Subject: Weld scanner for our inspection crews

We inspect butt welds in tanks and pipelines with the time-of-flight diffraction method (TOFD). Our crews need a hand-pushed scanner that carries one probe pair along the weld, with the instrument and battery on board and results sent by radio. We will need 60 a year.

The welds are in steel 10 to 50 mm thick, on flat plate and round pipe from DN 350 (355.6 mm outside). Below 20 mm the caps are ground flush. Much of the work is overhead: the scanner must hold itself on with three times the force it needs. A probe that catches on spatter, or a hose that catches on scaffolding, can see 100 N.

It must stow in a case 430 x 350 x 270 mm inside and weigh no more than 9 kg. The crews wear gloves. They must be able to change the probe spacing and swap the battery without tools.

Scanning speed is 100 mm/s, with position along the weld resolved to 0.1 mm. One charge must last an 8-hour shift at a draw of 10 W. Our chargers give 16.8 V. The electronics and battery need IP65, because couplant water runs everywhere. It comes through a 6 mm hose at 2 to 4.5 bar, and the operator must be able to shut it off at the scanner.

We keep our present probes: 5 MHz, 6 mm element, 3/8-32 UNEF thread, used at 70 degrees in steel. Their leads end in BNC plugs.

Our own workshop will build it. It is a small machine shop with a few mills and lathes. We won't have moulds or casting tools made for this number, and one fitter does all the assembly.

The designer's answer:

## What a DN 350 pipe does to a four-wheeled scanner

X is the travel, Y runs across the weld, Z is up. I set the wheels 268 mm apart along X, 48 mm in diameter, and the probes 75 mm from mid-span.

On a pipe of 177.8 mm radius the wheel centres stand √(201.8² − 134²) = 151 mm above the pipe's axis. Measured from the level of the wheels' lowest points:

- the crown rises 51 mm
- the steel under the probes rises 34 mm and tilts 25°

For beams that cross at two-thirds of the wall, the beam exits stand 2 × ⅔ × t × tan 70° apart. That is 37 mm for a 10 mm wall and 183 mm for 50 mm.

## Four choices that the crown and the pipe settle

| Question | Chosen | Alternative | Why it loses |
|---|---|---|---|
| Chassis | Two arched frames, rails outside, spine on top | Flat deck at the rails' underside, 50 mm up | The crown reaches 51 mm |
| Holding on | Magnetic wheels | Block magnets at mid-span | To clear the crown they hang over 51 mm off flat plate, with almost no pull |
| Probe lift | Straight ball guide | 50 mm swing arm across the weld | Swinging 17 mm either side of level, it shifts each beam exit by 3 mm |
| Position | Sprung roller, 25.8 mm | The same 1,024-count encoder on a 48 mm wheel | 1,024/(π × 48) = 6.8 counts/mm, or 0.15 mm |

The rails are 254 mm apart and 374 mm long. The right one carries both probe holders. The left one carries the encoder arm and the water parts. The instrument and battery hang from the spine, above 84 mm. With the probe columns set up, the tightest fixed place over the pipe is the encoder saddle's lower edge: 28 mm high over steel at 22 mm.

## Wheels that hold overhead

An axially magnetised ring, 44 × 26.2 × 10 mm, lies between two 6 mm discs of magnetic stainless steel. The hub is brass, because a steel one would join the two poles and short the magnet. An acetal sleeve keeps grit off the magnet.

I estimate 140 N of pull a wheel, still to be tested. Overhead the wheels carry:

- weight, 7.5 × 9.81 = 74 N
- lift springs at full stretch, 44 N
- encoder arm, at most about 7 N

That makes 125 N. On flat steel the margin is at least 560/125 = 4.5. On the pipe each wheel pulls at 42° to the vertical, so it is 560 × 0.75/125 = 3.4. The lift springs push 75 mm to the right of mid-span, so the right-hand pair has less, even with the weight taken as central: 280 × 0.75/(37 + 34 + 2) = 2.9. The 2.9 misses the brief's three, so the operating instructions have the crews set the columns up for pipe, for DN 350 fully, before the scanner goes on. There the four springs then stretch only 24 mm and give 24 N, and that pair has 280 × 0.75/(37 + 19 + 2) = 3.6. A centre of weight 20 mm to the right would still leave 280 × 0.75/(42 + 19 + 2) = 3.3.

The price is the removal force: 280 N at each of two hands for a straight pull, besides the weight. That bends a 20 mm grip core to about 11 MPa. When the wheels let go, such a pull can topple the operator, so levers must prise them off a pair at a time; their length follows from the measured pull.

## Keeping two wedges flat on the steel

Each holder has five movements in series.

1. **Spacing.** A saddle slides on the rail and is clamped by a 24 mm knob. Beam exits run from 33 to 221 mm apart.
2. **Height.** The column is set over 25 mm and clamped by an M5 screw. Its 9.92 mm tongue runs in a 10 mm channel with at least 19.5 mm engaged, so it can lean 0.08/19.5 rad, or 0.24°.
3. **Lift.** A 9 mm miniature guide gives −5 to +30 mm. Lift alone can't reach 34 mm, so the height setting makes up the rest. Two springs of about 0.25 N/mm each are stretched 15 mm on flat steel: 2 × 0.25 × 15 = 7.5 N. Fully raised they give about 22 N.
4. **Roll.** ±35° against the 25° needed.
5. **Pitch.** ±15° on two pivot screws.

A 100 N snag at the wedge's nose loads the nearer roll bush with 100 × (50.6 + 11)/11 = 560 N. If the fork rolls to its stop, 9 mm from the axis, that adds about 170 N. On 6 × 5 mm the 730 N make 24 MPa, and the polymer bush bears 35. The 6 mm roll screw bends there to (100 × 50.6 + 122 × 4.6)/21.2 = 265 MPa, with 100 × 11/9 = 122 N from the stop. Soft 304 stainless yields at about 210 MPa, cold-worked at about 450. The screw's M5 thread in the fork is slimmer still, which makes it the screw's weak spot: 45 mm from the nose, it can see 100 × 45/6.4 = 700 MPa. So the screw is of hardened 17-4 PH stainless, which yields above 1,000 MPa but costs more. Its tightening and the thread's notch come on top and are still to be worked out.

The same snag loads the MGN9C ball guide with 100 × 0.0675 = 6.8 N·m of yaw and 100 × 0.064 = 6.4 N·m of roll. Against static limits of about 7.4 and 11.8 N·m that makes 0.92 + 0.54 = 1.46, so the guide needs a longer block and rail, and the column and slider room for them.

The wedge is polystyrene, with the probe tilted 22°, which refracts to 70° in steel. On flat plate four carbide-tipped screws hold the sole 0.2 mm off the steel for the water film; on a DN 350 pipe the sole touches near its nose.

## Position, water and power

Nothing is driven. The encoder roller turns at 74 rpm at 100 mm/s and gives 1,024/(π × 25.8) = 12.6 counts/mm. A parallelogram keeps its carrier upright through 43 mm of rise; the pipe needs 34.

Water passes a needle valve rated for 10 bar and a drilled manifold. Two 4 mm tubes run to splitters on the columns, and thin tubes from there to the wedges.

A shift takes 10 × 8 = 80 Wh. Four 18650 cells in series suit the 16.8 V charger but hold only 49 Wh, so there are two in parallel at each step: 2 × 7.2 × 6.8 = 98 Wh. The pack hangs by three studs in keyholes. Sliding it 18 mm mates the power plug, and a sprung latch drops in front of one stud.

Both cases are hollow sections with a gasketed plate at each end. Power, encoder and LAN connectors have 3, 4 and 8 poles, so they can't be swapped. Each panel lead has a loop inside, so an end plate comes off by a hand's width. Two coaxial leads arch over to the probes with slack for spacing and lift.

## What 60 a year asks of the pieces

| Pieces (count) | Material | Process | What it asks of the shape |
|---|---|---|---|
| Frames (2) | 6061-T6 | milled | window corners of 3.5 mm or more |
| Spine (1), rails (2) | 6063-T6 | sawn from section; spine milled | one constant section |
| Grip cores (4) | 6061-T6 | sawn, turned, milled | outside stays as bar |
| Wheel forks, saddles, columns, sliders, yokes, encoder arm | 6061-T6 | milled | open pockets, bought pins as stops |
| Pole discs (8), hubs (4) | 430 stainless, brass | turned | discs bonded to the hub |
| Axles, inner and outer spacers, pivot screws, knobs | 303 stainless | turned | round throughout |
| Wedges (2) | polystyrene | milled | flat faces, drilled water ways |
| Cases (2), end plates (4) | 6063-T6, 6061-T6 | extruded or wire-cut, ends tapped; milled | cases keep one section, with threads only at their ends; the plates take the seal grooves |
| Gaskets (4), cell pads (2) | foam | laser-cut | flat |
| Cell cradle (1), covers (2) | PA12 | printed | cups and clips in one piece |
| Boards (4) | FR4 | etched, placed | slide into slots |

Bearings, ball guides, bushes, magnets, encoder, valve, fittings, connectors, grips, slot nuts and cell banks are bought.

## One fitter's order of work

1. Fit the latch pin, buffer and grommet to the spine. Close the module and screw it on.
2. Wire the pack on the bench, slide it into its case, plug in both caps, close them and hang the battery. Add the latch. Screw the contact block down while it is plugged in, which lines it up.
3. Push the frames, with their handles, onto the spine.
4. Load each rail with nuts, then with the probe holders or the encoder and water parts, and with its wheels last. Lift it into the frames' feet and screw it down.
5. Cap the rails and connect leads and tubes.

In service a wedge comes off with two pivot screws and the pitch stop.

## Check against the brief

| Target | Verdict |
|---|---|
| Case 430 × 350 × 270 mm | Met without the levers: 386 over the grips × 316 over the wheels × 243 over the top screws; how the levers stow is still to be checked |
| 9 kg | Met without the levers and sling: 7.5 kg, which leaves them 1.5 kg |
| Walls 10 to 50 mm | Met: exits 33 to 221 mm against 37 to 183; at 20 mm, where caps stay on, the noses leave them 73 − 33 = 40 mm |
| Pipe from DN 350 | Reach met: 55 mm of lift and height against 34, roll 35° against 25°; coupling on the curve to be tested |
| Threefold hold overhead | Met by estimate on DN 350 with the columns set fully up, where the right-hand wheels have 3.6; missed with the lifts fully raised instead, 2.9; the magnets' pull to be tested |
| 100 N snag | Roll bush met, 24 of 35 MPa; ball guide missed, 1.46 times its static limit, until its block is longer; roll screw not shown, 700 of 1,000 MPa before tightening and notch; the screw, the new guide and the grip of the saddle and hose clamps to be tested |
| 0.1 mm at 100 mm/s | Resolution met, 0.08 mm; speed to be tested |
| 8 h at 10 W | Met when new, 9.8 h; the electronics' draw to be tested |
| 16.8 V charger | Met: four cells in series |
| IP65 | To be tested |
| Water, 2 to 4.5 bar, shut-off | Valve met, 10 bar; its inlet takes the 6 mm hose; flow and the tightness of the other joints to be tested |
| Probes and BNC leads | Met: 3/8-32 UNEF ports, two BNC sockets |
| Spacing and battery without tools | Met: clamp knobs, sprung latch |
| Gloved hands | To be tested; 36 mm clear under the grip |
| Results by radio | Wi-Fi module on board; range and data rate to be tested |
| Small workshop, no moulds or casting tools | No piece needs either, but the cases' 174 mm hollow sections can't be milled inside; extruding or wire-cutting them is still to be priced |

Trade-offs I accept:

- Height needs a hex key.
- In a holder's outermost 12 mm the frame's arch shortens its lift. At 183 mm between exits, each holder is still 19 mm from its end.
- Under about 9 mm of wall the wedge noses meet before the beams cross at two-thirds depth.
- The wheels have no brake, so on a vertical run the operator must hold the scanner. If it slips, 7.5 kg can fall on someone, so each scanner must come with a self-retracting tool lanyard and a webbing sling, both rated for the brief's 9 kg. Neither is in the model yet, so this hazard stays open. The sling loops round the 11 mm limb between a frame's three-cornered window and the opening under a grip, and the lanyard must tie it to the scaffold or tank above. A fixed lanyard would either stop a long run or let the scanner fall far.
- The wedge pivots run wet and unsealed.
- Cells that have lost a fifth hold 78 Wh, just under a shift. So the service plan has each full pack feed a 10 W load every three months, and its cell banks are replaced once it lasts less than 8.5 hours, or 85 Wh.
- The encoder and sync lines have no added surge protection.

Safe removal from the steel is missed: the model below has no levers. Their length, their pivots and how they stow have to be worked out once the magnets' pull is measured, and the scanner can't be released without them.

design.py (build123d, millimetres) builds the pieces and their assembly, and ends with product, the parts list, where each made piece names the folder of its shop programs. Its other words: bodies: what moves as one, the first standing still; joins: how the copies of a body hold; joints: a tree, each at 0 in the pose drawn; stops: copies that meet at the end of a range; loops: pins that close a linkage; rolls: how it runs on the floor; springs: their two ends; cables: drawn only; order: each copy with the way it comes from, and how far; show: about six seconds of the product at work; along: threaded on before the wire is fixed; yearly: how many are made in a year; spec: the ratings, loads, sizes and flows of such a product; drives: what moves each axis; tools: tool points with their payload. Part 1 of 4:

FILE: design.py
"""Hand-pushed TOFD weld scanner. X is the way it rolls, Y runs across the weld, Z is up."""

from math import cos, degrees, radians, sin, sqrt, tan

from build123d import *


X, Y, Z = Vector(1, 0, 0), Vector(0, 1, 0), Vector(0, 0, 1)
BASE = (Align.CENTER, Align.CENTER, Align.MIN)
SIDES = (-1, 1)  # near and far, or left and right
CORNERS = [(sx, sy) for sx in SIDES for sy in SIDES]
PITCH = {2.5: 0.45, 3: 0.5, 4: 0.7, 5: 0.8, 6: 1}
CLEAR = {2.5: 2.9, 3: 3.4, 4: 4.5, 5: 5.5, 6: 6.6}
SUNK_HEAD = {3: 6.72, 4: 8.96}  # ISO 10642
LEAD_IN = 0.3
PLAY = 0.1
PRESS, TIGHT, BEARING_TIGHT = 0.04, 0.02, 0.01  # on a shaft, and off a seat for a bought pin or bearing
GLUE_GAP = 0.04
STOP_D = 4
PIN_SEAT, STOP_SEAT = 3 - TIGHT, STOP_D - TIGHT

# Rails: 30 x 30 profile, slot 8
RAIL, RAIL_LENGTH, RAIL_R, RAIL_BORE = 30, 374, 3, 6.8
RAIL_X, RAIL_BOTTOM = 127, 50
RAIL_Z, RAIL_TOP = RAIL_BOTTOM + RAIL / 2, RAIL_BOTTOM + RAIL
RAIL_INNER, RAIL_OUTER = RAIL_X - RAIL / 2, RAIL_X + RAIL / 2
SLOT, SLOT_LIP, SLOT_ROOM, SLOT_DEPTH = 8.2, 2.2, 16.5, 9
TONGUE, TONGUE_HIGH = 8, 2
CAP_T = 3
NUT_LENGTH = 16

# Frames
FRAME_T, FRAME_HALF, FRAME_TOP, FRAME_ROUND = 20, 155, 233, 3
FRAME_Y = (RAIL_LENGTH - FRAME_T) / 2
SLOPE, POST_TOP = 30, 152
APEX = POST_TOP + FRAME_HALF * tan(radians(SLOPE))  # where the two cores' axes cross
BAY_FROM, BAY_TO, BAY_DEPTH, DIAGONAL = 32, 159, 50, 11.5  # the opening under a grip, down the slope from the apex
POST_W, STRUT_W, LEG_W, FOOT_T = 10, 10, 7, 5
NODE_BOTTOM = 168
EYE_Z, EYE_SIDE, EYE_R = 216, 15, 4  # the three-cornered window
CORE_D, CORE_FROM, CORE_SCREWS, CORE_SEAT, CORE_RECESS, CORE_CHAMFER = 20, 17, (26, 167), 4, 9, 1.5
CORE_END = FRAME_HALF / cos(radians(SLOPE))
GRIP_LENGTH, GRIP_D, GRIP_BORE, GRIP_RIB, GRIP_SCALE = 118.8, 28, 19.5, 2.15, 9.7

# Spine: channel 80 x 40 x 5
SPINE_H, SPINE_W, SPINE_T, SPINE_R = 80, 40, 5, 5
SPINE_TOP = FRAME_TOP + SPINE_T
SPINE_BOTTOM = SPINE_TOP - SPINE_H
SPINE_END = FRAME_Y - FRAME_T / 2
WEB_OUT = 29
WEB_IN = WEB_OUT - SPINE_T
SPINE_TONGUE, SPINE_TIP = 20, 8.7  # the round tongue ends in a flat, so far from its screw
APEX_WASHER = (12, 6.4, 1.6)
WINDOWS, WINDOW_PITCH, WINDOW_X, WINDOW_W, WINDOW_L = 7, 44, 7, 21, 37
LOWER_FLANGE_Y, LATCH_NOTCH_X, LATCH_NOTCH_Y = 136, 16, 155
TUBE_HOLE, TUBE_HOLE_D = Vector(WEB_OUT, -159, 181), 7
WEB_WINDOWS, WEB_WINDOW = (-78, -34, 10, 112), (37, 44)
SPACER_D = 10

# Wheels
WHEEL_D, WHEEL_X, WHEEL_Y = 48, 134, 144
DISC_T, MAGNET_D, MAGNET_BORE, MAGNET_T, JACK_R = 6, 44, 26.2, 10, 17
HUB_D, HUB_L, HUB_FLANGE_D, HUB_FLANGE_T, HUB_BORE = 26, 24, 28, 1, 19
BEARING_BORE, BEARING_D, BEARING_W, INNER_RING_D = 8, 22, 7, 12.5  # 608
INNER_SPACER_D, SPACER_COLLAR, OUTER_SPACER_D = 11, (18.6, 4), 10
MAGNET_SLEEVE_D = 47
CHEEK_GAP, CHEEK_T, CHEEK_TOP, CHEEK_R = 28, 7, 28, 7
FORK_W, FORK_L, FORK_T, FORK_SCREW_Y = 44, 74, 5, 30
FORK_GRIP = CHEEK_GAP + 2 * CHEEK_T
AXLE_L, AXLE_THREAD = FORK_GRIP - 0.4, 11.5
OUTER_SPACER_L = (FORK_GRIP - HUB_L - PLAY) / 2

# Clamp knobs
KNOB_D, KNOB_T, KNOB_NECK_D, KNOB_NECK, KNOB_STUD, KNOB_RECESS = 24, 5, 12, 3, 14, (8, 5)
KNOB_MOUTH, KNOB_GROOVE = 10, (23, 0.8)
RELIEF, RELIEF_D = 1.5, 4.6  # behind an M6 thread
SADDLE_T = 7

# Probe holders; "out" is measured along the rail from the knob, away from the weld
KNOB_Y = {-1: -59, 1: 51}
SADDLE_W, SADDLE_BLOCK, SADDLE_LIP, LIP_T, SADDLE_SKIRT = 42, 17, 27, 4, 12
SADDLE_INBOARD, SADDLE_CHAMFER, COLUMN_EDGE = 28, 2, 18
POINTER_T, POINTER_W, POINTER_SCREW_X = 2, 8, 17.5
HEIGHT_SCREW_X, HEIGHT_SCREW_Z, HEIGHT_RANGE, HEIGHT_WASHER = 103.5, 82, 25, (10, 5.3, 1)
CHANNEL_W, CHANNEL_Z, CHANNEL_LIP, CHANNEL_BACK = 10, (58, 98), 2.5, 16
TENON_H, TENON_PLAY, TENON_R, TENON_PAST = 2, 0.08, 2, 5.5
SLIDE_X, PROBE_X = 82, 75
COLUMN_OUT, COLUMN_T, COLUMN_TOP, COLUMN_FOOT, COLUMN_LEG = 23, 5.5, 82, 33, 5.8
CHANNEL_FLOOR, CHANNEL_RIM, TENON_OUT = COLUMN_OUT - TENON_H, COLUMN_OUT - 2 * PLAY, COLUMN_OUT + COLUMN_T + TENON_H
GUIDE_H, GUIDE_RAIL_W, GUIDE_RAIL_H, GUIDE_FROM, GUIDE_LENGTH = 10, 9, 6.5, 21, 70  # MGN9
GUIDE_HOLES = [GUIDE_FROM + 5 + 20 * k for k in range(4)]
GUIDE_SCREWS = GUIDE_HOLES[1:]
BLOCK_W, BLOCK_L, BLOCK_T, BLOCK_Z, BLOCK_HOLES, BLOCK_THREAD = 20, 28.9, 8, 67.5, (15, 10), 3
SLIDER_OUT, SLIDER_T, SLIDER_W = COLUMN_OUT - GUIDE_H, 6, 12
SPRING_X, SPRING_OUT, SPRING_LOW, SPRING_HIGH = (-12.5, 11), 34.5, 37, 89
LIFT_DOWN, LIFT_UP = COLUMN_TOP + 2 - SPRING_HIGH, 30
ROLL_Z, ROLL_STOP_R, ROLL_RANGE = 11, 9, 35
COLUMN_NOTCH = ROLL_Z + ROLL_STOP_R + STOP_D / 2 + LIFT_UP
SPLITTER_X, SPLITTER_Z, SPLITTER_OFF, SPLITTER_STUBS = 84, 56, 7, (5, 10)
ROLL_PIN, ROLL_SHOULDER, ROLL_HEAD, ROLL_GROOVE, ROLL_GAP = 6, 20, (10, 3), 2.5, 0.2  # the low head passes behind the column's leg
ROLL_BUSH_D, ROLL_BUSH_L, ROLL_FLANGE = 8, 5, 1
ROLL_BOSS_D, ROLL_BOSS_L, ROLL_OUT = 12, 16, SLIDER_OUT - SLIDER_T / 2
ROLL_SPAN = ROLL_BOSS_L + 2 * ROLL_FLANGE + PLAY  # from the yoke to the screw's head
ROLL_PILOT = ROLL_SHOULDER - ROLL_SPAN  # the shoulder sits this deep in the yoke
YOKE_OUT, YOKE_BAR, YOKE_REACH, YOKE_W = ROLL_OUT - ROLL_SPAN / 2, 8, 31, 46
YOKE_LOW, YOKE_HIGH, YOKE_NOSE = -1, 19, 5
PITCH_OUT, PITCH_Z, PITCH_STOP_R, PITCH_RANGE = YOKE_OUT - YOKE_REACH, 7, 8, 15
PITCH_STOP_HOLE = round(3 + 4 * PITCH_STOP_R * sin(radians(PITCH_RANGE / 2)), 1)
WEDGE_W, WEDGE_HEEL, WEDGE_NOSE, WEDGE_TOP, WEDGE_CREST, WEDGE_GAP = 30, -14, 16, 11, 2, 0.3
WEDGE_ANGLE = 22  # gives 70 degrees in steel
RAMP_H, RAMP_ANGLE = 1.5, 30  # on the sole's leading and trailing edges, to ride over spatter
RAMP_L = RAMP_H / tan(radians(RAMP_ANGLE))
PORT_Y, PORT_DEPTH, PORT_THREAD = -6.5, 7, 5.4
PORT_D, PORT_PITCH = 9.525, 0.794  # 3/8-32 UNEF
PORT_AT = Vector(0, PORT_Y, WEDGE_TOP - (WEDGE_CREST - PORT_Y) * tan(radians(WEDGE_ANGLE)))
PORT_OUT = Z.rotate(Axis.X, WEDGE_ANGLE)
BARB_X, BARB_Y, WATERWAY, FILM = 9.5, 7, (3.5, 0.8), 0.2  # the wear pins hold the sole one film of water off the steel
WEAR_PINS, WEAR_L = [(s * x, y) for s in SIDES for x, y in ((7.5, -11), (10, 12.5))], 6
PIVOT_HOLE, PIVOT_PIN, PIVOT_PIN_L, PIVOT_HEAD_D, PIVOT_HEAD = 5, 4.9, 4.5, 10, 5
PIVOT_THREAD = (YOKE_W - WEDGE_W) / 2 - WEDGE_GAP
PROBE_D, PROBE_L, PROBE_PLUG, PROBE_LIFT = 12, 15, 6, 0.5
LIFT_SPRING = {"wire": 0.7, "outer": 7, "active_coils": 34, "free_length": 33.5, "fitted_length": SPRING_HIGH - SPRING_LOW - 3.5}

# Encoder arm
ENCODER_KNOB_Y, LINK_Y = -101, -94.5
LINK_X, LINK_Z, LINK_GAP, LINK_L, LINK_ANGLE = -103.5, 49.5, 16.5, 51, -16
LINK_W, LINK_H, LINK_BAR, LINK_WEB, LINK_FLANGE, LINK_ANCHOR = 26.5, 8, 4, 20, 0.75, 11
LINK_SIDE = LINK_FLANGE + 2 * PLAY  # the bushes' flanges keep the links off the cheeks
LINK_DOWN, LINK_UP = -25, 35
LINK_PIN, LINK_BUSH_D, LINK_CHEEK = 4, 5.5, 5
LINK_GRIP = LINK_W + 2 * LINK_SIDE + 2 * LINK_CHEEK
CLIP_GROOVE, CLIP_T = 3.2, 0.6  # DIN 6799
ARM_BACK, ARM_WALL, ARM_DROP, ARM_FRONT = -11, 4, 18, 30
LINK_WAY = X.rotate(Axis.Y, -LINK_ANGLE)
UPPER_PIN = Vector(LINK_X, LINK_Y, LINK_Z)
LOWER_PIN = UPPER_PIN - Z * LINK_GAP
LINK_REST = (LINK_H + 3) / 2  # from a link's middle to the stop pin's, when they meet
STOP_ALONG = (LINK_GAP - LINK_REST / cos(radians(LINK_UP)) - LINK_REST / cos(radians(LINK_DOWN))) / (tan(radians(LINK_UP)) - tan(radians(LINK_DOWN)))
LINK_STOP = UPPER_PIN + X * STOP_ALONG + Z * (STOP_ALONG * tan(radians(LINK_DOWN)) - LINK_REST / cos(radians(LINK_DOWN)))
ROLLER_X, ROLLER_D, ROLLER_HUB_D, ROLLER_W, TYRE_BORE = -75.5, 25.8, 20, 8, 19  # 25.8 over the stretched tyre
CARRIER_T, CARRIER_BOSS, EAR_X, EAR_R = 3, 7, 14.5, 3.5
CARRIER_CRANK, CARRIER_SEAT_T, CARRIER_BRIDGE, ENCODER_SPIGOT = 9.5, 4, (12.5, 15, 4), (10, 2)
ROLLER_FROM = CARRIER_SEAT_T + 0.5  # from the encoder's flange
CARRIER_AT = Vector(ROLLER_X, LINK_Y - LINK_W / 2 - LINK_SIDE - CARRIER_BOSS - CARRIER_T, ROLLER_D / 2)
CARRIER_PINS = [pin + LINK_WAY * LINK_L - CARRIER_AT for pin in (UPPER_PIN, LOWER_PIN)]
ENCODER_D, ENCODER_L, EAR_T, ENCODER_SHAFT = 22, 15.5, 2.5, 4
ENCODER_ROTOR = (8, 3)  # the magnet on the shaft's inner end
ARM_SPRING_OUT = LINK_W / 2 + 3.7  # one on each side
ARM_ANCHORS = [LOWER_PIN + LINK_WAY * LINK_ANCHOR, UPPER_PIN + LINK_WAY * (LINK_L - LINK_ANCHOR)]
ARM_SPRING = {"wire": 0.8, "outer": 6.8, "active_coils": 17, "free_length": 21.3,
              "fitted_length": round((ARM_ANCHORS[1] - ARM_ANCHORS[0]).length - 3, 1)}

# Water
MANIFOLD_AT = Vector(-RAIL_X + RAIL / 2, -33, RAIL_Z)  # its screw
MANIFOLD_W, MANIFOLD_Y, MANIFOLD_Z, MANIFOLD_SEAT, MANIFOLD_RECESS = 27, (-9, 47), (-8, 15), 18, 11
GALLERY_D, GALLERY_Z, GALLERY_PAST, VALVE_Y = 4.2, 6, 3.5, 36
ELBOWS = [(9, 15), (18, 15), (9, 36)]
ELBOW_TURNS, ELBOW_H, ELBOW_REACH, ELBOW_TOP, ELBOW_HEAD = (215, 125, 150), 14, 13, 17, 2
G18, G18_PITCH = 9.728, 0.907  # G1/8
VALVE_L, VALVE_X, VALVE_LIFT, VALVE_PITCH, INLET_X = 21, 9.5, 1.5, 0.5, 27
HOSE_AT = Vector(-RAIL_X - RAIL / 2, -50, RAIL_Z)
HOSE_FOOT = 5
HOSE_CLAMP_L, HOSE_CLAMP_W, HOSE_CLAMP_TOP, HOSE_SCREW_Y, HOSE_D, HOSE_PINCH, HOSE_CAP_T = 36, 13, 18, 13, 6, 0.3, 5

# Ultrasonic module and battery
CASE_L, END_T, CASE_THREAD = 174, 8, 9
GASKET_T, GASKET_W, GROOVE_DEPTH, SEAL_R = 2, 2.4, 1.4, 1.7
GROOVE_W = GASKET_W + 2 * PLAY
BOX_Y, BOX_HALF = -27, CASE_L / 2
END_Y = {s: BOX_Y + s * (BOX_HALF + END_T / 2) for s in SIDES}
MOUNT_OFF = 0.5
MOUNT_Y = {s: END_Y[s] + s * MOUNT_OFF for s in SIDES}
MODULE_AT = Vector(1, BOX_Y, 156)
MODULE_W, MODULE_H, MODULE_WALL, MODULE_FLOOR, MODULE_CHAMFER = 36, 132, 3, 5, 5
MODULE_RIBS, MODULE_RIB_PITCH, MODULE_RIB_R = 13, 2.4, 0.5
MODULE_SCREWS = [(13 * sx, 59.5 * sz) for sx, sz in CORNERS]
MODULE_STEP, MODULE_SEAL = 54.5, (15.9, 55.7, 9.2, 63.9)  # the seal's middle line passes inside the screws: side, step, neck and top
LUG_Z, LUG_H = (14, 62), 9
RADIO_LUG_X, RADIO_LUG_Z = -24, (24, 52)
BOARD_T, BOARD_X, BOARD_H, BOARD_SLOT, BOARD_NOTCH = 1.6, 7.2, 125.5, 2, (14, 108)
LOGIC_L, HALF_BOARD_L = CASE_L - 0.6, CASE_L / 2 - 0.4
BNC_AT = [(0.5, -29), (0.5, -49)]
STATUS_AT = [(9 * s, 6.5) for s in SIDES]
ENCODER_SOCKET_AT, SERIAL_AT, BUTTON_AT, LAMP_AT, EARTH_AT = (6, 50), (-8.5, 46), (1, 30), (10, 40), (-11, -28)
POWER_AT, LAN_AT, SMA_AT = (0, 18), (0, 44), [(8 * s, -20) for s in SIDES]
# A plug on a board: x and y of its mouth, its turn from looking toward -y, its poles and their pitch.
# In the module all of them stand at the notches and look out of the case's ends, where a finger reaches them
PH, GH, MMCX, PLUG_MIDDLE, PLUG_SET = 2, 1.25, 0, 2.2, 1.2
LOGIC_EDGE, HALF_EDGE = [length / 2 - BOARD_NOTCH[0] - PLUG_SET for length in (LOGIC_L, HALF_BOARD_L)]
PULSER_PLUGS = {"receive": (-HALF_EDGE, 44, 270, 1, MMCX), "logic": (-HALF_EDGE, 14, 270, 10, GH), "send": (-HALF_EDGE, -44, 270, 1, MMCX)}
POWER_PLUGS = {"logic": (HALF_EDGE, -12, 90, 6, PH), "battery": (HALF_EDGE, -42, 90, 2, PH)}
LOGIC_PLUGS = {"encoder": (LOGIC_EDGE, 47, 90, 4, GH), "pulser": (LOGIC_EDGE, 32, 90, 10, GH), "serial": (LOGIC_EDGE, 16, 90, 3, GH), "button": (LOGIC_EDGE, 2, 90, 2, PH), "lamps": (LOGIC_EDGE, -16, 90, 6, GH),
               "lan": (-LOGIC_EDGE, 42, 270, 6, GH), "power": (-LOGIC_EDGE, 12, 270, 6, PH), "sync": (-LOGIC_EDGE, -36, 270, 4, GH)}
PACK_PLUGS = {"cells": (5, -29, 90, 6, PH), "out": (5, 28, 90, 4, PH)}
SHIELD, SHIELD_WALL, SHIELD_AT = (50.8, 38.1, 5.1), 0.2, (11.5, 37.5)  # over the receiver on the pulser board
SLACK, LOOP_R = 42, 9  # each panel lead has a loop so deep behind a board, and lets its plate come off by a hand's width
BNC_THREAD, SMA_THREAD, M8_THREAD, BUTTON_THREAD, LAMP_THREAD = (10, 0.75), (6, 0.75), (8, 0.5), (12, 0.75), (6, 0.5)  # diameter and pitch
FRONT_SOCKETS = {BNC_THREAD: BNC_AT, LAMP_THREAD: [LAMP_AT, *STATUS_AT], M8_THREAD: [ENCODER_SOCKET_AT, SERIAL_AT], BUTTON_THREAD: [BUTTON_AT]}
REAR_SOCKETS = {M8_THREAD: [POWER_AT, LAN_AT], SMA_THREAD: SMA_AT}
ENCODER_POLES, POWER_POLES, LAN_POLES = 4, 3, 8  # IEC 61076-2-104; no plug fits another's socket
PACK_THREAD, CONTACT_THREAD = (12, 1), (10, 1)
GUARD_T, GUARD_X, GUARD_L, GUARD_SCREWS, TIE_D = 4, (-8, 21), 20, (-3, 7), 6
RADIO_W, RADIO_L, RADIO_H, RADIO_X, RADIO_Z = 20, 41, 12, -30, 54  # x and z from the module's middle
BRACKET_T, ANTENNA_AT = 8, (-46.5, 22)
BATTERY_AT = Vector(47, BOX_Y, 157.5)
BATTERY_W, BATTERY_H, BATTERY_R, BATTERY_WALL, BATTERY_RIM = 34, 123, 12, 2.5, 0.9
BATTERY_SCREWS = [(9 * sx, 54 * sz) for sx, sz in CORNERS]
BAY_H, BAY_NECK, BATTERY_SEAL = 97, 3.5, (15.8, 49.8, 4.9, 59.7)
STUDS, STUD_TRAVEL, STUD_D, STUD_HEAD = [(-1, 185), (1, 182), (1, 204)], 18, 5, (9, 2)  # which end, and how high
STUD_SHOULDER, STUD_PILOT, REAR_SLOT_SPARE = 3, 0.6, 1  # only the front stud meets the end of its slot
KEYHOLE_D, KEYHOLE_TAPER, HEAD_ROOM_D, HEAD_ROOM_DEPTH, HEAD_ROOM_R = 9.6, 12, 10.2, 2.8, 4.5  # the heads run in pockets of the web, so 4.3 mm sideways frees them
STUD_SLOT = STUD_D + 2 * PLAY
KEYHOLE_RISE = (KEYHOLE_D - STUD_SLOT) / 2  # a keyhole and its slot have one level lower edge
KEYHOLE_PAST = 2.4  # the slot runs on past it, so a pack that slides out by its own weight still hangs by its heads
CHARGE_AT, CONTACT_AT, VENT_AT, CONTACT_GAP, PAD_T = (1, 15), (1, 38), (0, -38), 3, 4
LOWER_PAD = ((-2, -39), (26, 20))
THUMB_PAD = ((-6, 37), (18, 14))
CELL_D, CELL_L, CELL_X, CELL_PITCH, CELL_FROM, STRAP_W, STRAP_T = 18.4, 65, -2.5, 19, 7.7, 8, 0.2  # 18650
CELL_END = CELL_FROM + CELL_L + STRAP_T
CRADLE_PLAY, CRADLE_WALL, CRADLE_RIM, BULKHEAD_T, BULKHEAD_X = 0.3, 2, 3, 8, 9.5
CRADLE_W, CRADLE_H = BATTERY_W - 2 * (BATTERY_WALL + CRADLE_PLAY), BAY_H - 2 * CRADLE_PLAY
CELL_STOP, CELL_CUP, TAP_WINDOW = 2.5, 12, (7, 10)  # the floor and depth of a bank's cups, and the windows for its leads
CELL_PAD, CELL_PAD_T, CELL_PAD_GAP = (18, 76), 4, 2.7  # it lies on all four cells and their strap, squeezed by a third
COVER_DEPTH, COVER_TONGUE, COVER_NOTCH = BOX_HALF - CELL_END - CELL_PAD_GAP, 8, 12
COVER_FLOOR = BOX_HALF - COVER_DEPTH + CRADLE_WALL  # from here to the cap lies the room for the wiring
GUARD_BOARD, GUARD_NOTCH, GUARD_BOARD_AT = (26, 92.8), (5, 78), Vector(1, BOARD_T + PLUG_MIDDLE, 0)
TAG_BODY, TAG, TAG_X = (10, 2.5), (0.5, 2.8, 4), 2  # behind the sockets in the caps
COUPLER, COUPLER_NOSE, COUPLER_IN, COUPLER_PITCH, COUPLER_X = (4, 7, 15), (2.8, 5.6, 14), 7, 2.5, -8  # wire-to-wire socket and plug, JST RCY
CLIP_RIB, CLIP_BARB, CLIP_STOP = 1.2, 0.4, 0.5
WIRE_D, LANE_X, PIGTAIL_Z = 1.2, 12, -41  # each cap's leads loop down so far, and let it come off by a hand's width
CONTACT_BLOCK_T, CONTACT_BLOCK_H, CONTACT_BLOCK_W = 22, 22, 29
CONTACT_L, GLAND_THREAD, LEAD_D = 6, 5, 4  # the plug screws into the block's front and the gland into its back, with 11 mm for the cores between
CONTACT_BORE, CONTACT_NOSE, CONTACT_FLANGE, CONTACT_LEAD_IN = (9, 8), (8.6, 7.5), (13, 1.2), 0.8
O_RING_CORD, O_RING_ROOT, O_RING_GROOVE, O_RING_AT = 1.5, 6.6, 2, 5.5  # squeezed by a fifth
CONTACT_BLOCK_AT = Vector(WEB_OUT, BOX_Y + BOX_HALF + END_T + CONTACT_GAP, BATTERY_AT.Z + CONTACT_AT[1])
LATCH_AT = Vector(WEB_IN, MOUNT_Y[-1] - 28, 195)
LATCH_T, LATCH_W, LATCH_DROP, LATCH_TAIL, LATCH_RANGE, LATCH_STOP_Z, LATCH_ANCHOR = 4.8, 8, 112, 32, 13, -20, 65
LATCH_PIVOT, LATCH_EYE, LATCH_LUG_T, LATCH_LUG_L, LATCH_BLADE = 5, 2.5, 1.6, 9, 4  # the spring's hook goes round the thin lug
# The tooth stands in the web's pocket. Its face is square to the line from the pivot to the stud, so the battery's weight can't lift it
TOOTH_T, TOOTH_GAP, TOOTH_BITE, TOOTH_FACE, TOOTH_TOP, TOOTH_RAMP, TOOTH_RAMP_ANGLE = 2.5, 0.3, 1, 4.5, 3, 13.5, 28
TOOTH_ROOM_AT, TOOTH_ROOM = (18, -1), (20, 21)  # from the pivot
STUD_FROM_LATCH = Vector(MOUNT_Y[-1] - LATCH_AT.Y, STUDS[0][1] - LATCH_AT.Z)
LATCH_STOPS = [-(LATCH_W + STOP_D) / 2, ((LATCH_W + STOP_D) / 2 - LATCH_STOP_Z * sin(radians(LATCH_RANGE))) / cos(radians(LATCH_RANGE))]
LATCH_SPRING = {"wire": 0.8, "outer": 6, "active_coils": 40, "free_length": 41.6, "fitted_length": LATCH_ANCHOR - 4.5}  # 12 N: the lever starts at 3.4 N
BUFFER_AT = Vector(WEB_OUT, -122, 227)


# Features that many pieces share
def boss(at, way, d, length):
    with Locations(Plane(Vector(at), z_dir=way)):
        Cylinder(d / 2, length, align=BASE)


def drilled(at, into, d, depth):
    with Locations(Plane(Vector(at), z_dir=into)):
        Cylinder(d / 2, depth, align=BASE, mode=Mode.SUBTRACT)


def countersunk(at, into, d, top_d):
    with Locations(Plane(Vector(at), z_dir=into)):
        Cone(top_d / 2, d / 2, (top_d - d) / 2, align=BASE, mode=Mode.SUBTRACT)


def seat(at, into, d, depth):
    """A reamed hole with its lead-in."""
    drilled(at, into, d, depth)
    countersunk(at, into, d, d + 2 * LEAD_IN)


def tapped(at, into, m, depth):
    """A blind thread, drilled three pitches deeper."""
    drilled(at, into, m, depth)
    drilled(at, into, m - PITCH[m], depth + 3 * PITCH[m])


def sunk_hole(at, into, m, depth):
    drilled(at, into, CLEAR[m], depth)
    countersunk(at, into, CLEAR[m], SUNK_HEAD[m])


def block(xs, ys, zs, mode=Mode.ADD):
    with Locations(Vector(*[sum(v) / 2 for v in (xs, ys, zs)])):
        Box(*[abs(v[1] - v[0]) for v in (xs, ys, zs)], mode=mode)


def outline(*corners, mode=Mode.ADD):
    """A polygon; a corner's third number is its radius."""
    face = Face(Wire.make_polygon([c[:2] for c in corners]))
    for x, y, r in (c for c in corners if len(c) == 3):
        face = face.fillet_2d(r, [face.vertices().sort_by_distance((x, y, 0))[0]])
    add(face if face.normal_at().Z > 0 else -face, mode=mode)


def hull(*circles):
    """The outline round circles (x, y, r), given anticlockwise."""
    points = []
    for (ax, ay, ar), (bx, by, br) in zip(circles, circles[1:] + circles[:1]):
        way, lean = Vector(bx - ax, by - ay).normalized(), (ar - br) / Vector(bx - ax, by - ay).length
        out = way * lean + Vector(way.Y, -way.X) * sqrt(1 - lean**2)
        points += [(ax + ar * out.X, ay + ar * out.Y), (bx + br * out.X, by + br * out.Y)]
    Polygon(*points, align=None)
    for x, y, r in circles:
        with Locations((x, y)):
            Circle(r)


def stepped(*quarter, mode=Mode.ADD):
    """An outline that is symmetric both ways, from the corners of its upper right quarter."""
    top = [*quarter, *[(-c[0], *c[1:]) for c in reversed(quarter)]]
    outline(*top, *[(c[0], -c[1], *c[2:]) for c in reversed(top)], mode=mode)


def seal(line, width):
    """A band along a seal's middle line."""
    side, step, neck, top = line
    for out, mode in ((width / 2, Mode.ADD), (-width / 2, Mode.SUBTRACT)):
        stepped((side + out, step + out, SEAL_R + out), (neck + out, step + out, SEAL_R - out), (neck + out, top + out, SEAL_R + out), mode=mode)


def seal_groove(line, side):
    """In the inner face of an end plate."""
    with BuildSketch(Plane.XZ.offset(side * END_T / 2)) as groove:
        seal(line, GROOVE_W)
    extrude(groove.sketch, GROOVE_DEPTH, dir=Y * side, mode=Mode.SUBTRACT)


def pole_at(plug, pole=None):
    """The place of a plug's pole on its board; without a number, the middle of its mouth."""
    x, y, turn, poles, pitch = plug
    return Vector(x, y, BOARD_T + PLUG_MIDDLE) + X.rotate(Axis.Z, turn) * pitch * (pole - (poles + 1) / 2 if pole else 0)


def hex_socket(top, flats, depth):
    add(Solid.extrude(Face(Wire.make_polygon([(X * flats / sqrt(3)).rotate(Axis.Z, 60 * k) + Z * top for k in range(6)])), -Z * depth), mode=Mode.SUBTRACT)


def rims(part):
    """The outer edges at both ends of a round piece."""
    return [part.edges().filter_by(GeomType.CIRCLE).group_by(Axis.Z)[end].sort_by(SortBy.RADIUS)[-1] for end in (0, -1)]


def on_slope(along, above=0):
    """x and z of a place by the right-hand core: down its axis from the apex, and square to it."""
    a = radians(SLOPE)
    return along * cos(a) + above * sin(a), APEX - along * sin(a) + above * cos(a)


def slope_at_x(x, along):
    """z where the line square to the core at that distance from the apex reaches x."""
    return APEX + (x * cos(radians(SLOPE)) - along) / sin(radians(SLOPE))


# Chassis
def frame_outline():
    """The outline whose edges are rounded."""
    inner, outer = RAIL_INNER, RAIL_OUTER
    arch = lambda x: APEX - (BAY_DEPTH + DIAGONAL) / cos(radians(SLOPE)) - x * tan(radians(SLOPE))
    flat = (arch(0) - NODE_BOTTOM) / tan(radians(SLOPE))
    over = 12  # the rounded blank runs on past the seats, which are cut afterwards
    half = [(flat, NODE_BOTTOM), (inner, arch(inner), 6), (inner, RAIL_TOP - over), (outer - over, RAIL_TOP - over), (outer - over, RAIL_BOTTOM),
            (FRAME_HALF, RAIL_BOTTOM, 4), (FRAME_HALF, POST_TOP + over), on_slope(BAY_TO, over), (*on_slope(BAY_TO, -BAY_DEPTH), 8),
            (*on_slope(BAY_FROM, -BAY_DEPTH), 10), on_slope(BAY_FROM, over + 6)]
    leg, post, floor = inner + LEG_W, FRAME_HALF - POST_W, RAIL_TOP + FOOT_T
    window = [(leg, floor, 3.5), (post, floor, 3.5), (post, slope_at_x(post, BAY_TO + STRUT_W), 5), (leg, slope_at_x(leg, BAY_TO + STRUT_W), 6)]
    eye = EYE_SIDE / sqrt(3) + 2 * EYE_R
    outline(*half, *[(-c[0], *c[1:]) for c in reversed(half)])
    for s in SIDES:
        outline(*[(s * c[0], *c[1:]) for c in window], mode=Mode.SUBTRACT)
    outline(*[(eye * sin(radians(a)), EYE_Z - eye * cos(radians(a)), EYE_R) for a in (0, 120, 240)], mode=Mode.SUBTRACT)


def make_frame():
    with BuildPart() as frame:
        with BuildSketch(Plane.XZ):
            frame_outline()
        extrude(amount=FRAME_T / 2, both=True)
        fillet([e for f in frame.faces().filter_by(Axis.Y) for e in f.edges()], FRAME_ROUND)
        with BuildSketch(Plane.XZ):
            ridge = (APEX - FRAME_TOP) / tan(radians(SLOPE))
            outline((-ridge, FRAME_TOP), (ridge, FRAME_TOP), on_slope(200), on_slope(0, 80), (-on_slope(0, 80)[0], on_slope(0, 80)[1]), (-on_slope(200)[0], on_slope(200)[1]))
            for s in SIDES:
                outline((s * (RAIL_INNER - 5), RAIL_BOTTOM - 5), (s * RAIL_OUTER, RAIL_BOTTOM - 5), (s * RAIL_OUTER, RAIL_TOP, RAIL_R), (s * (RAIL_INNER - 5), RAIL_TOP))
        extrude(amount=FRAME_T, both=True, mode=Mode.SUBTRACT)
        for s in SIDES:
            drilled((s * RAIL_X, 0, RAIL_TOP), Z, CLEAR[6], FOOT_T)
            for along in CORE_SCREWS:
                tapped((s * on_slope(along)[0], 0, on_slope(along)[1]), (-Z).rotate(Axis.Y, s * SLOPE), 5, 11.5)
        drilled((0, 0, FRAME_TOP), -Z, 6, FRAME_TOP - EYE_Z)
        tapped((0, 0, NODE_BOTTOM), Z, 6, 12)
    return frame.part


def make_spine():
    left, tip, r = -SPINE_TONGUE / 2, FRAME_Y + SPINE_TIP, 3.5
    with BuildPart() as spine:
        with BuildSketch(Plane.XZ):
            outline((left, SPINE_BOTTOM), (WEB_OUT, SPINE_BOTTOM, SPINE_R), (WEB_OUT, SPINE_TOP, SPINE_R), (left, SPINE_TOP),
                    (left, FRAME_TOP), (WEB_IN, FRAME_TOP), (WEB_IN, SPINE_BOTTOM + SPINE_T), (left, SPINE_BOTTOM + SPINE_T))
        extrude(amount=tip, both=True)
        with BuildSketch(Plane.XY.offset(SPINE_BOTTOM)):
            for s in SIDES:  # a round tongue on each flange
                outline((-left, s * SPINE_END, 2.5), (WEB_OUT + 1, s * SPINE_END), (WEB_OUT + 1, s * (tip + 1)), (left - 1, s * (tip + 1)), (left - 1, s * FRAME_Y), (-left, s * FRAME_Y))
                with Locations((0, s * FRAME_Y)):
                    Circle(SPINE_TONGUE / 2, mode=Mode.SUBTRACT)
        extrude(amount=SPINE_H, mode=Mode.SUBTRACT)
        with BuildSketch(Plane.XY.offset(FRAME_TOP)):
            with Locations((WINDOW_X, 0)), GridLocations(0, WINDOW_PITCH, 1, WINDOWS):
                RectangleRounded(WINDOW_W, WINDOW_L, 3)
        extrude(amount=SPINE_T, mode=Mode.SUBTRACT)
        with BuildSketch(Plane.XY.offset(SPINE_BOTTOM)):  # the module hangs through the lower flange
            outline((left - 1, -LOWER_FLANGE_Y), (LATCH_NOTCH_X, -LOWER_FLANGE_Y), (LATCH_NOTCH_X, -LATCH_NOTCH_Y, 2.5), (WEB_IN, -LATCH_NOTCH_Y, 2.5),
                    (WEB_IN, LOWER_FLANGE_Y, r), (left - 1, LOWER_FLANGE_Y))
        extrude(amount=SPINE_T, mode=Mode.SUBTRACT)
        with BuildSketch(Plane.YZ.offset(WEB_IN)):
            with Locations(*[(y, SPINE_BOTTOM + SPINE_H / 2) for y in WEB_WINDOWS]):
                RectangleRounded(*WEB_WINDOW, 6)
            for end, z in STUDS:  # keyholes for the battery, which taper into their slots
                hole, length = MOUNT_Y[end] - STUD_TRAVEL, STUD_TRAVEL + KEYHOLE_PAST - 2 * PLAY + REAR_SLOT_SPARE * (end > 0)
                hull((hole, z + KEYHOLE_RISE, KEYHOLE_D / 2), (hole + KEYHOLE_TAPER, z, STUD_SLOT / 2))
                with Locations((hole - KEYHOLE_PAST + PLAY + length / 2, z)):
                    SlotCenterToCenter(length, STUD_SLOT)
        extrude(amount=SPINE_T, mode=Mode.SUBTRACT)
        with BuildSketch(Plane.YZ.offset(WEB_IN)):  # pockets for the studs' heads and the latch's tooth
            with Locations(*[(MOUNT_Y[end] - (STUD_TRAVEL + KEYHOLE_PAST) / 2, z + KEYHOLE_RISE / 2) for end, z in STUDS]):
                RectangleRounded(STUD_TRAVEL + KEYHOLE_PAST + HEAD_ROOM_D, KEYHOLE_RISE + HEAD_ROOM_D, HEAD_ROOM_R)
            with Locations((LATCH_AT.Y, LATCH_AT.Z)), Locations(TOOTH_ROOM_AT):
                RectangleRounded(*TOOTH_ROOM, HEAD_ROOM_R)
        extrude(amount=HEAD_ROOM_DEPTH, mode=Mode.SUBTRACT)
        for s in SIDES:
            drilled((0, s * FRAME_Y, SPINE_TOP), -Z, CLEAR[6], SPINE_H)
            for z in LUG_Z:
                sunk_hole((WEB_OUT, MOUNT_Y[s], MODULE_AT.Z + z), -X, 4, SPINE_T)
            drilled(CONTACT_BLOCK_AT + Vector(0, CONTACT_BLOCK_T / 2, 6 * s), -X, CLEAR[4], SPINE_T)
        drilled(TUBE_HOLE, -X, TUBE_HOLE_D, SPINE_T)
        drilled(LATCH_AT, X, 4, SPINE_T)
        drilled(BUFFER_AT, -X, 4, SPINE_T)
        for y, z, d in [(y, LATCH_STOP_Z, STOP_SEAT) for y in LATCH_STOPS] + [(LATCH_ANCHOR, LATCH_TAIL, PIN_SEAT)]:
            seat(LATCH_AT + Vector(SPINE_T, y, z), -X, d, SPINE_T)
    return spine.part


def make_ring(d, bore, length, edge=0.2):
    with BuildPart() as ring:
        Cylinder(d / 2, length, align=BASE)
        chamfer(rims(ring.part), edge)
        drilled((0, 0, 0), Z, bore, length)
    return ring.part


def make_spine_spacer():
    return make_ring(SPACER_D, CLEAR[6], NODE_BOTTOM - SPINE_BOTTOM - SPINE_T, 0.8)


def make_grip_core():
    """Along X, measured from the apex; both ends are half-lapped."""
    with BuildPart() as core:
        boss((CORE_FROM, 0, 0), X, CORE_D, CORE_END + CORE_D - CORE_FROM)
        chamfer(core.edges().sort_by(Axis.X)[0], CORE_CHAMFER)
        split(bisect_by=Plane((CORE_END, 0, 0), z_dir=X.rotate(Axis.Y, -SLOPE)), keep=Keep.BOTTOM)
        for xs in ((0, BAY_FROM + PLAY), (BAY_TO - PLAY, CORE_END + CORE_D)):
            block(xs, (-CORE_D, CORE_D), (-CORE_D, 0), Mode.SUBTRACT)
        for along in CORE_SCREWS:
            drilled((along, 0, 0), Z, CLEAR[5], CORE_D)
            drilled((along, 0, CORE_SEAT), Z, CORE_RECESS, CORE_D)
    return core.part


def make_grip():
    """Along Z from its upper end: four ribbed bands between four rows of scales."""
    r, first, last = GRIP_D / 2, 11, GRIP_LENGTH - 12
    with BuildPart() as grip:
        with BuildSketch(Plane.XZ):
            outline((GRIP_BORE / 2, 0), (r + 0.5, 0, 1), (r + 0.5, 6), (r - 0.6, 6), (r - 0.6, 7), (r, 7), (r, last + 2), (r + 0.8, last + 5), (r, last + 5), (r, last + 6),
                    (r + 1.4, last + 6), (r + 2, GRIP_LENGTH, 1.5), (GRIP_BORE / 2, GRIP_LENGTH))
        revolve(axis=Axis.Z)
        with BuildSketch(Plane.XZ) as ribs:
            with Locations((r, (first + last) / 2)), GridLocations(0, GRIP_RIB, 1, int((last - first) / GRIP_RIB) + 1):
                Rectangle(2, 0.9)
        band = revolve(ribs.sketch, Axis.Z, 46, mode=Mode.PRIVATE)
        with BuildSketch(Plane.YZ.offset(r - 1.2)) as scales:
            with Locations((0, (first + last) / 2)), GridLocations(0, GRIP_SCALE, 1, int((last - first) / GRIP_SCALE) + 1):
                Polygon((-4.4, 3), (0, 1.6), (4.4, -4), (4.4, -3), (0.3, 2.4), (-4.4, 3.8), align=None)
        row = extrude(scales.sketch, 2, dir=X, mode=Mode.PRIVATE)
        add([cut.rotate(Axis.Z, 90 * k + turn) for k in range(4) for cut, turn in ((band, 22), (row, 0))], mode=Mode.SUBTRACT)
    return grip.part


def make_rail():
    """Along Z."""
    face = RAIL / 2
    half = [(SLOT / 2, face + 1), (SLOT / 2, face - SLOT_LIP), (SLOT_ROOM / 2, face - SLOT_LIP), (SLOT_ROOM / 2, face - 5), (SLOT_ROOM / 2 - SLOT_DEPTH + 5, face - SLOT_DEPTH)]
    with BuildPart() as rail:
        with BuildSketch():
            RectangleRounded(RAIL, RAIL, RAIL_R)
            Circle(RAIL_BORE / 2, mode=Mode.SUBTRACT)
            with PolarLocations(0, 4):
                outline(*half, *[(-x, y) for x, y in reversed(half)], mode=Mode.SUBTRACT)
        extrude(amount=RAIL_LENGTH / 2, both=True)
    return rail.part


def make_rail_cap():
    with BuildPart() as cap:
        with BuildSketch():
            RectangleRounded(RAIL, RAIL, 2.5)
        extrude(amount=CAP_T)
        fillet(cap.edges().group_by(Axis.Z)[-1], 0.8)
        boss((0, 0, 0), -Z, RAIL_BORE + PRESS, 9)
        chamfer(cap.edges().sort_by(Axis.Z)[0], 0.8)
    return cap.part


def make_slot_nut():
    """The rail's face is z = 0, and the slot runs along Y."""
    half = [(3.9, -1), (3.9, -SLOT_LIP), (8, -SLOT_LIP), (8, -4.8), (4.6, -8.2)]
    with BuildPart() as nut:
        with BuildSketch(Plane.XZ):
            outline(*half, *[(-x, z) for x, z in reversed(half)])
        extrude(amount=NUT_LENGTH / 2, both=True)
        drilled((0, 0, 0), -Z, 6, SLOT_DEPTH)
    return nut.part


# Wheels
def make_wheel_fork():
    """The axle is the Y axis, and the rail lies toward -X."""
    top = RAIL_BOTTOM - WHEEL_D / 2
    under, slot_x = top - FORK_T, RAIL_X - WHEEL_X
    with BuildPart() as fork:
        with BuildSketch(Plane.XY.offset(under)):
            RectangleRounded(FORK_W, FORK_L, 5)
            RectangleRounded(33, CHEEK_GAP, 3.5, mode=Mode.SUBTRACT)
        extrude(amount=FORK_T)
        for s in SIDES:
            with BuildSketch(Plane.XZ.offset(-s * (CHEEK_GAP + CHEEK_T) / 2)) as cheek:
                hull((0, 0, CHEEK_R), (CHEEK_TOP / 2 - CHEEK_R, under, CHEEK_R), (CHEEK_R - CHEEK_TOP / 2, under, CHEEK_R))
                split(bisect_by=Plane.XZ.offset(-under), keep=Keep.TOP)
                with Locations((0, under + FORK_T / 2)):
                    Rectangle(FORK_W - 4, FORK_T)
                fillet(cheek.vertices().filter_by(lambda v: abs(v.Y - under) < 0.01 and 1 < abs(v.X) < FORK_W / 2 - 3), 3)
                outline((0, 4.5, 2.6), (10.5, under - 1, 2.6), (-10.5, under - 1, 2.6), mode=Mode.SUBTRACT)
            extrude(amount=CHEEK_T / 2, both=True)
            block((slot_x - TONGUE / 2, slot_x + TONGUE / 2), (s * CHEEK_GAP / 2, s * (CHEEK_GAP / 2 + CHEEK_T)), (top, top + TONGUE_HIGH))
            drilled((slot_x, s * FORK_SCREW_Y, top), -Z, CLEAR[6], FORK_T)
            seat((0, s * FORK_GRIP / 2, 0), -Y * s, OUTER_SPACER_D, CHEEK_T)
    return fork.part


def make_pole_disc():
    with BuildPart() as disc:
        Cylinder(WHEEL_D / 2, DISC_T, align=BASE)
        Cylinder(HUB_D / 2, DISC_T, align=BASE, mode=Mode.SUBTRACT)
        chamfer(disc.edges().filter_by(GeomType.CIRCLE), 0.4)
        for s in SIDES:  # long screws in these let the disc down onto the magnet; set screws then plug them
            drilled((s * JACK_R, 0, 0), Z, 3, DISC_T)
    return disc.part


def make_wheel_hub():
    with BuildPart() as hub:
        Cylinder((HUB_D - GLUE_GAP) / 2, HUB_L, align=BASE)  # the discs are bonded: a press fit would close the bearing seats
        chamfer(hub.edges().sort_by(Axis.Z)[-1], 0.5)
        Cylinder(HUB_FLANGE_D / 2, HUB_FLANGE_T, align=BASE)
        drilled((0, 0, 0), Z, HUB_BORE, HUB_L)
        seat((0, 0, 0), Z, BEARING_D - BEARING_TIGHT, BEARING_W)
        seat((0, 0, HUB_L), -Z, BEARING_D - BEARING_TIGHT, BEARING_W)
    return hub.part


def make_ring_magnet():
    return make_ring(MAGNET_D, MAGNET_BORE, MAGNET_T)


def make_magnet_sleeve():
    """Shut in between the pole discs, it keeps grit and spatter off the magnet."""
    return make_ring(MAGNET_SLEEVE_D, MAGNET_D + 2 * PLAY, MAGNET_T - PLAY)


def make_wheel_axle():
    with BuildPart() as axle:
        Cylinder((BEARING_BORE - 0.01) / 2, AXLE_L, align=BASE)
        chamfer(rims(axle.part), 0.4)
        tapped((0, 0, 0), Z, 5, AXLE_THREAD)
        tapped((0, 0, AXLE_L), -Z, 5, AXLE_THREAD)
    return axle.part


def make_inner_spacer():
    (collar_d, collar_l), length = SPACER_COLLAR, HUB_L - 2 * BEARING_W
    with BuildPart() as spacer:
        Cylinder(INNER_SPACER_D / 2, length, align=BASE)
        chamfer(rims(spacer.part), 0.2)
        boss((0, 0, (length - collar_l) / 2), Z, collar_d, collar_l)
        for z, into in ((0, Z), (length, -Z)):
            seat((0, 0, z), into, BEARING_BORE + PLAY, length / 2)
    return spacer.part


def make_outer_spacer():
    """A sleeve that goes in through the cheek and carries the axle."""
    with BuildPart() as spacer:
        Cylinder((OUTER_SPACER_D - 0.03) / 2, OUTER_SPACER_L, align=BASE)
        chamfer(rims(spacer.part), 0.2)
        drilled((0, 0, 0), Z, BEARING_BORE, OUTER_SPACER_L)
    return spacer.part


def make_bearing_ring(d, bore):
    with BuildPart() as ring:
        Cylinder(d / 2, BEARING_W, align=BASE)
        drilled((0, 0, 0), Z, bore, BEARING_W)
    return ring.part


# Probe holders
def make_clamp_knob():
    with BuildPart() as knob:
        boss((0, 0, KNOB_NECK), Z, KNOB_D, KNOB_T)
        chamfer(rims(knob.part), 0.6)
        groove = (0, 0, KNOB_NECK + (KNOB_T - KNOB_GROOVE[1]) / 2)
        drilled(groove, Z, KNOB_D, KNOB_GROOVE[1])
        boss(groove, Z, *KNOB_GROOVE)
        boss((0, 0, 0), Z, KNOB_NECK_D, KNOB_NECK)
        boss((0, 0, 0), -Z, RELIEF_D, RELIEF)
        boss((0, 0, -RELIEF), -Z, 6, KNOB_STUD - RELIEF)
        chamfer(knob.edges().sort_by(Axis.Z)[0], 0.7)
        drilled((0, 0, KNOB_NECK + KNOB_T), -Z, *KNOB_RECESS)
        countersunk((0, 0, KNOB_NECK + KNOB_T), -Z, KNOB_RECESS[0], KNOB_MOUTH)
    return knob.part


def nut_keys(reach):
    """Two tongues that run in the rail's slot and take the slot nut along between them"""
    for s in SIDES:
        block((-TONGUE / 2, TONGUE / 2), (s * (NUT_LENGTH / 2 + PLAY), s * reach), (-TONGUE_HIGH, 0))


def make_saddle(side):
    """On top of the right-hand rail, with the knob at the origin."""
    screw, post = HEIGHT_SCREW_X - RAIL_X, [z - RAIL_TOP for z in CHANNEL_Z]
    with BuildPart() as saddle:
        block((-COLUMN_EDGE, SADDLE_W / 2), (0, side * SADDLE_LIP), (0, LIP_T))
        block((-SADDLE_W / 2, SADDLE_W / 2), (0, -side * SADDLE_LIP), (0, LIP_T))
        block((-SADDLE_W / 2, SADDLE_W / 2), (-SADDLE_BLOCK, SADDLE_BLOCK), (0, SADDLE_T))
        block((RAIL / 2 + PLAY, SADDLE_W / 2), (-SADDLE_BLOCK, SADDLE_BLOCK), (-SADDLE_SKIRT, 0))
        block((-SADDLE_INBOARD, -RAIL / 2 - PLAY), (-side * SADDLE_BLOCK, side * CHANNEL_RIM), (-SADDLE_SKIRT, SADDLE_T))  # the yoke rolls under it
        fillet(saddle.edges().filter_by(Axis.Z).sort_by_distance((-RAIL / 2 - PLAY, side * SADDLE_BLOCK, SADDLE_T))[0], 5.5)
        block((screw - CHANNEL_W / 2 - CHANNEL_LIP, -RAIL / 2 - PLAY), (side * CHANNEL_BACK, side * CHANNEL_RIM), post)
        block((screw - CHANNEL_W / 2, screw + CHANNEL_W / 2), (side * CHANNEL_FLOOR, side * CHANNEL_RIM), post, Mode.SUBTRACT)
        chamfer(saddle.edges().sort_by_distance((SADDLE_W / 2, 0, SADDLE_T))[0], SADDLE_CHAMFER)
        nut_keys(SADDLE_BLOCK)
        drilled((0, 0, SADDLE_T), -Z, CLEAR[6], SADDLE_T)
        tapped((screw, side * CHANNEL_FLOOR, HEIGHT_SCREW_Z - RAIL_TOP), -Y * side, 5, 11)
        for s in SIDES:
            drilled((s * POINTER_SCREW_X, -side * (SADDLE_LIP - POINTER_W / 2), LIP_T), -Z, 3, LIP_T)
    return saddle.part


def make_near_saddle():
    return make_saddle(-1)


def make_far_saddle():
    return make_saddle(1)


def make_pointer():
    """A rule is laid between the two pointers to read the spacing."""
    with BuildPart() as pointer:
        with BuildSketch():
            RectangleRounded(SADDLE_W + 2, POINTER_W, 1.5)
            with GridLocations(2 * POINTER_SCREW_X, 0, 2, 1):
                Circle(CLEAR[3] / 2, mode=Mode.SUBTRACT)
        extrude(amount=POINTER_T)
    return pointer.part

def make_column():
    """x from the guide's middle, z from the floor. It has a tongue on each face, so it fits either saddle."""
    left, right, r = SPRING_X[0] - COLUMN_LEG / 2, SPRING_X[1] + COLUMN_LEG / 2, 1.6
    screw, wide = HEIGHT_SCREW_X - SLIDE_X, CHANNEL_W - TENON_PLAY
    low, top = HEIGHT_SCREW_Z - HEIGHT_RANGE - TENON_PAST, HEIGHT_SCREW_Z + TENON_PAST
    with BuildPart() as column:
        with BuildSketch(Plane.XZ):
            outline((left, COLUMN_FOOT, 2), (left + COLUMN_LEG, COLUMN_FOOT, 2), (left + COLUMN_LEG, COLUMN_NOTCH, r), (right - COLUMN_LEG, COLUMN_NOTCH, r), (right - COLUMN_LEG, COLUMN_FOOT, 2),
                    (right, COLUMN_FOOT, 2), (right, low, r), (screw, low), (screw, top - TENON_R), (screw - wide / 2, top - TENON_R), (screw - wide / 2, COLUMN_TOP, r), (left, COLUMN_TOP, 1))
            with Locations((0, BLOCK_Z)), GridLocations(*BLOCK_HOLES, 2, 2):
                Circle(CLEAR[3] / 2, mode=Mode.SUBTRACT)
            with Locations((SPLITTER_X - SLIDE_X, SPLITTER_Z)):
                Circle(2, mode=Mode.SUBTRACT)
        extrude(amount=COLUMN_T / 2, both=True)
        with BuildSketch(Plane.XZ), Locations((screw, (low + top) / 2)):
            RectangleRounded(wide, top - low, TENON_R)
        extrude(amount=COLUMN_T / 2 + TENON_H, both=True)
        with BuildSketch(Plane.XZ), Locations((screw, (low + top) / 2)):
            SlotCenterToCenter(HEIGHT_RANGE - 0.3, 5.3, rotation=90)
        extrude(amount=COLUMN_T, both=True, mode=Mode.SUBTRACT)
        for x in SPRING_X:
            seat((x, -COLUMN_T / 2, SPRING_LOW), Y, PIN_SEAT, COLUMN_T)
    return column.part


def make_slider():
    """x from the guide's middle, z from the floor."""
    w, foot, knee, neck = SLIDER_W / 2, PROBE_X - SLIDE_X, 32, SPRING_HIGH - 5
    left, right = SPRING_X[0] - 3.5, SPRING_X[1] + 3.5
    with BuildPart() as slider:
        with BuildSketch(Plane.XZ):
            hull((foot, ROLL_Z, ROLL_BOSS_D / 2), (0, knee, w), (foot, ROLL_Z + ROLL_STOP_R, STOP_D + 0.5))
            outline((-w, knee), (w, knee), (w, neck, 3.5), (right, neck, 2), (right, neck + 10, 3), (left, neck + 10, 3), (left, neck, 2), (-w, neck, 3.5))
            with Locations(*[(0, z) for z in GUIDE_SCREWS]):
                Circle(CLEAR[4] / 2, mode=Mode.SUBTRACT)
        extrude(amount=SLIDER_T / 2, both=True)
        boss((foot, -ROLL_BOSS_L / 2, ROLL_Z), Y, ROLL_BOSS_D, ROLL_BOSS_L)
        for s in SIDES:
            seat((foot, s * ROLL_BOSS_L / 2, ROLL_Z), -Y * s, ROLL_BUSH_D, ROLL_BOSS_L / 2)
        for x, z in [(foot, ROLL_Z + ROLL_STOP_R)] + [(x, SPRING_HIGH) for x in SPRING_X]:
            seat((x, -SLIDER_T / 2, z), Y, STOP_SEAT, SLIDER_T)
    return slider.part


def make_guide_block():
    """Its mounting face is y = 0, and the rail lies toward +Y."""
    with BuildPart() as carriage:
        block((-BLOCK_W / 2, BLOCK_W / 2), (0, BLOCK_T), (-BLOCK_L / 2, BLOCK_L / 2))
        block((-GUIDE_RAIL_W / 2 - 0.03, GUIDE_RAIL_W / 2 + 0.03), (GUIDE_H - GUIDE_RAIL_H - 0.03, BLOCK_T), (-BLOCK_L, BLOCK_L), Mode.SUBTRACT)
        for s in SIDES:
            boss((s * GUIDE_RAIL_W / 2, 5.5, -BLOCK_L / 2), Z, 1.54, BLOCK_L)
        for sx, sz in CORNERS:
            drilled((sx * BLOCK_HOLES[0] / 2, 0, sz * BLOCK_HOLES[1] / 2), Y, 3, BLOCK_THREAD)
    return carriage.part


def make_guide_rail():
    """y as on its block, z from the floor; tapped from below."""
    with BuildPart() as rail:
        block((-GUIDE_RAIL_W / 2, GUIDE_RAIL_W / 2), (GUIDE_H - GUIDE_RAIL_H, GUIDE_H), (GUIDE_FROM, GUIDE_FROM + GUIDE_LENGTH))
        for s in SIDES:
            drilled((s * GUIDE_RAIL_W / 2, 5.5, GUIDE_FROM), Z, 1.6, GUIDE_LENGTH)
        for z in GUIDE_HOLES:
            drilled((0, GUIDE_H, z), -Y, 4, GUIDE_RAIL_H)
    return rail.part


def make_yoke():
    """The wedge's pitch axis is the X axis, and the weld lies toward +Y."""
    gap, roll, turn = WEDGE_W / 2 + WEDGE_GAP, ROLL_Z - PITCH_Z, ROLL_RANGE - degrees(ROLL_GAP / ROLL_STOP_R)
    with BuildPart() as yoke:
        with BuildSketch(Plane.YZ):
            hull((0, 0, YOKE_NOSE), (YOKE_NOSE - 4, YOKE_HIGH - 8, 4), (1 - YOKE_REACH, YOKE_HIGH - 1, 1), (1 - YOKE_REACH, YOKE_LOW + 1, 1))
        extrude(amount=YOKE_W / 2, both=True)
        with BuildSketch():
            outline((-gap, 10), (-gap, YOKE_BAR - YOKE_REACH, 4.5), (gap, YOKE_BAR - YOKE_REACH, 4.5), (gap, 10))
        extrude(amount=YOKE_HIGH, both=True, mode=Mode.SUBTRACT)
        with BuildSketch(Plane.XZ.offset(YOKE_REACH)):  # the roll stop's groove
            with BuildLine(mode=Mode.PRIVATE):
                swing = CenterArc((0, roll), ROLL_STOP_R, 90 - turn, 2 * turn)
            SlotArc(swing, STOP_D + 2 * ROLL_GAP)
        extrude(amount=ROLL_GROOVE, dir=Y, mode=Mode.SUBTRACT)
        drilled((0, -YOKE_REACH, roll), Y, ROLL_PIN - 1, YOKE_BAR)
        drilled((0, -YOKE_REACH, roll), Y, ROLL_PIN, ROLL_PILOT)
        drilled((-YOKE_W / 2, 0, 0), X, 6, YOKE_W)
        drilled((YOKE_W / 2, -PITCH_STOP_R, 0), -X, 3, YOKE_W / 2)
    return yoke.part


def make_wedge():
    sole, heel = FILM - PITCH_Z, WEDGE_TOP - (WEDGE_CREST - WEDGE_HEEL) * tan(radians(WEDGE_ANGLE))
    with BuildPart() as wedge:
        with BuildSketch(Plane.YZ):
            outline((WEDGE_HEEL, sole), (WEDGE_NOSE, sole), (WEDGE_NOSE, WEDGE_TOP), (WEDGE_CREST, WEDGE_TOP), (WEDGE_HEEL, heel))
        extrude(amount=WEDGE_W / 2, both=True)
        with BuildSketch(Plane.XZ):
            for s in SIDES:
                outline((s * (WEDGE_W / 2 - RAMP_L), sole), (s * WEDGE_W / 2, sole), (s * WEDGE_W / 2, sole + RAMP_H))
        extrude(amount=WEDGE_W, both=True, mode=Mode.SUBTRACT)
        drilled(PORT_AT, -PORT_OUT, PORT_D, PORT_THREAD)
        drilled(PORT_AT, -PORT_OUT, 8.75, PORT_DEPTH)
        drilled((WEDGE_W / 2, -PITCH_STOP_R, 0), -X, PITCH_STOP_HOLE, 2.8)  # pitch stop
        for s in SIDES:
            seat((s * WEDGE_W / 2, 0, 0), -X * s, PIVOT_HOLE, 5.5)
            drilled((s * WEDGE_W / 2, 0, 0), -X * s, PIVOT_HOLE - 0.2, 6.1)
            drilled((s * BARB_X, BARB_Y, WEDGE_TOP), -Z, 3, 6)
            drilled((s * BARB_X, BARB_Y, WEDGE_TOP), -Z, 2.5, WEDGE_TOP + PITCH_Z)
        with BuildSketch(Plane.XY.offset(sole)):  # spreads the water across the sole
            with Locations((0, BARB_Y)):
                SlotCenterToCenter(2 * BARB_X, WATERWAY[0])
        extrude(amount=WATERWAY[1], mode=Mode.SUBTRACT)
        for x, y in WEAR_PINS:  # set from above, through the core hole
            drilled((x, y, sole), Z, 3, WEAR_L + 1)
            drilled((x, y, sole), Z, 2.5, WEDGE_TOP + PITCH_Z)
    return wedge.part
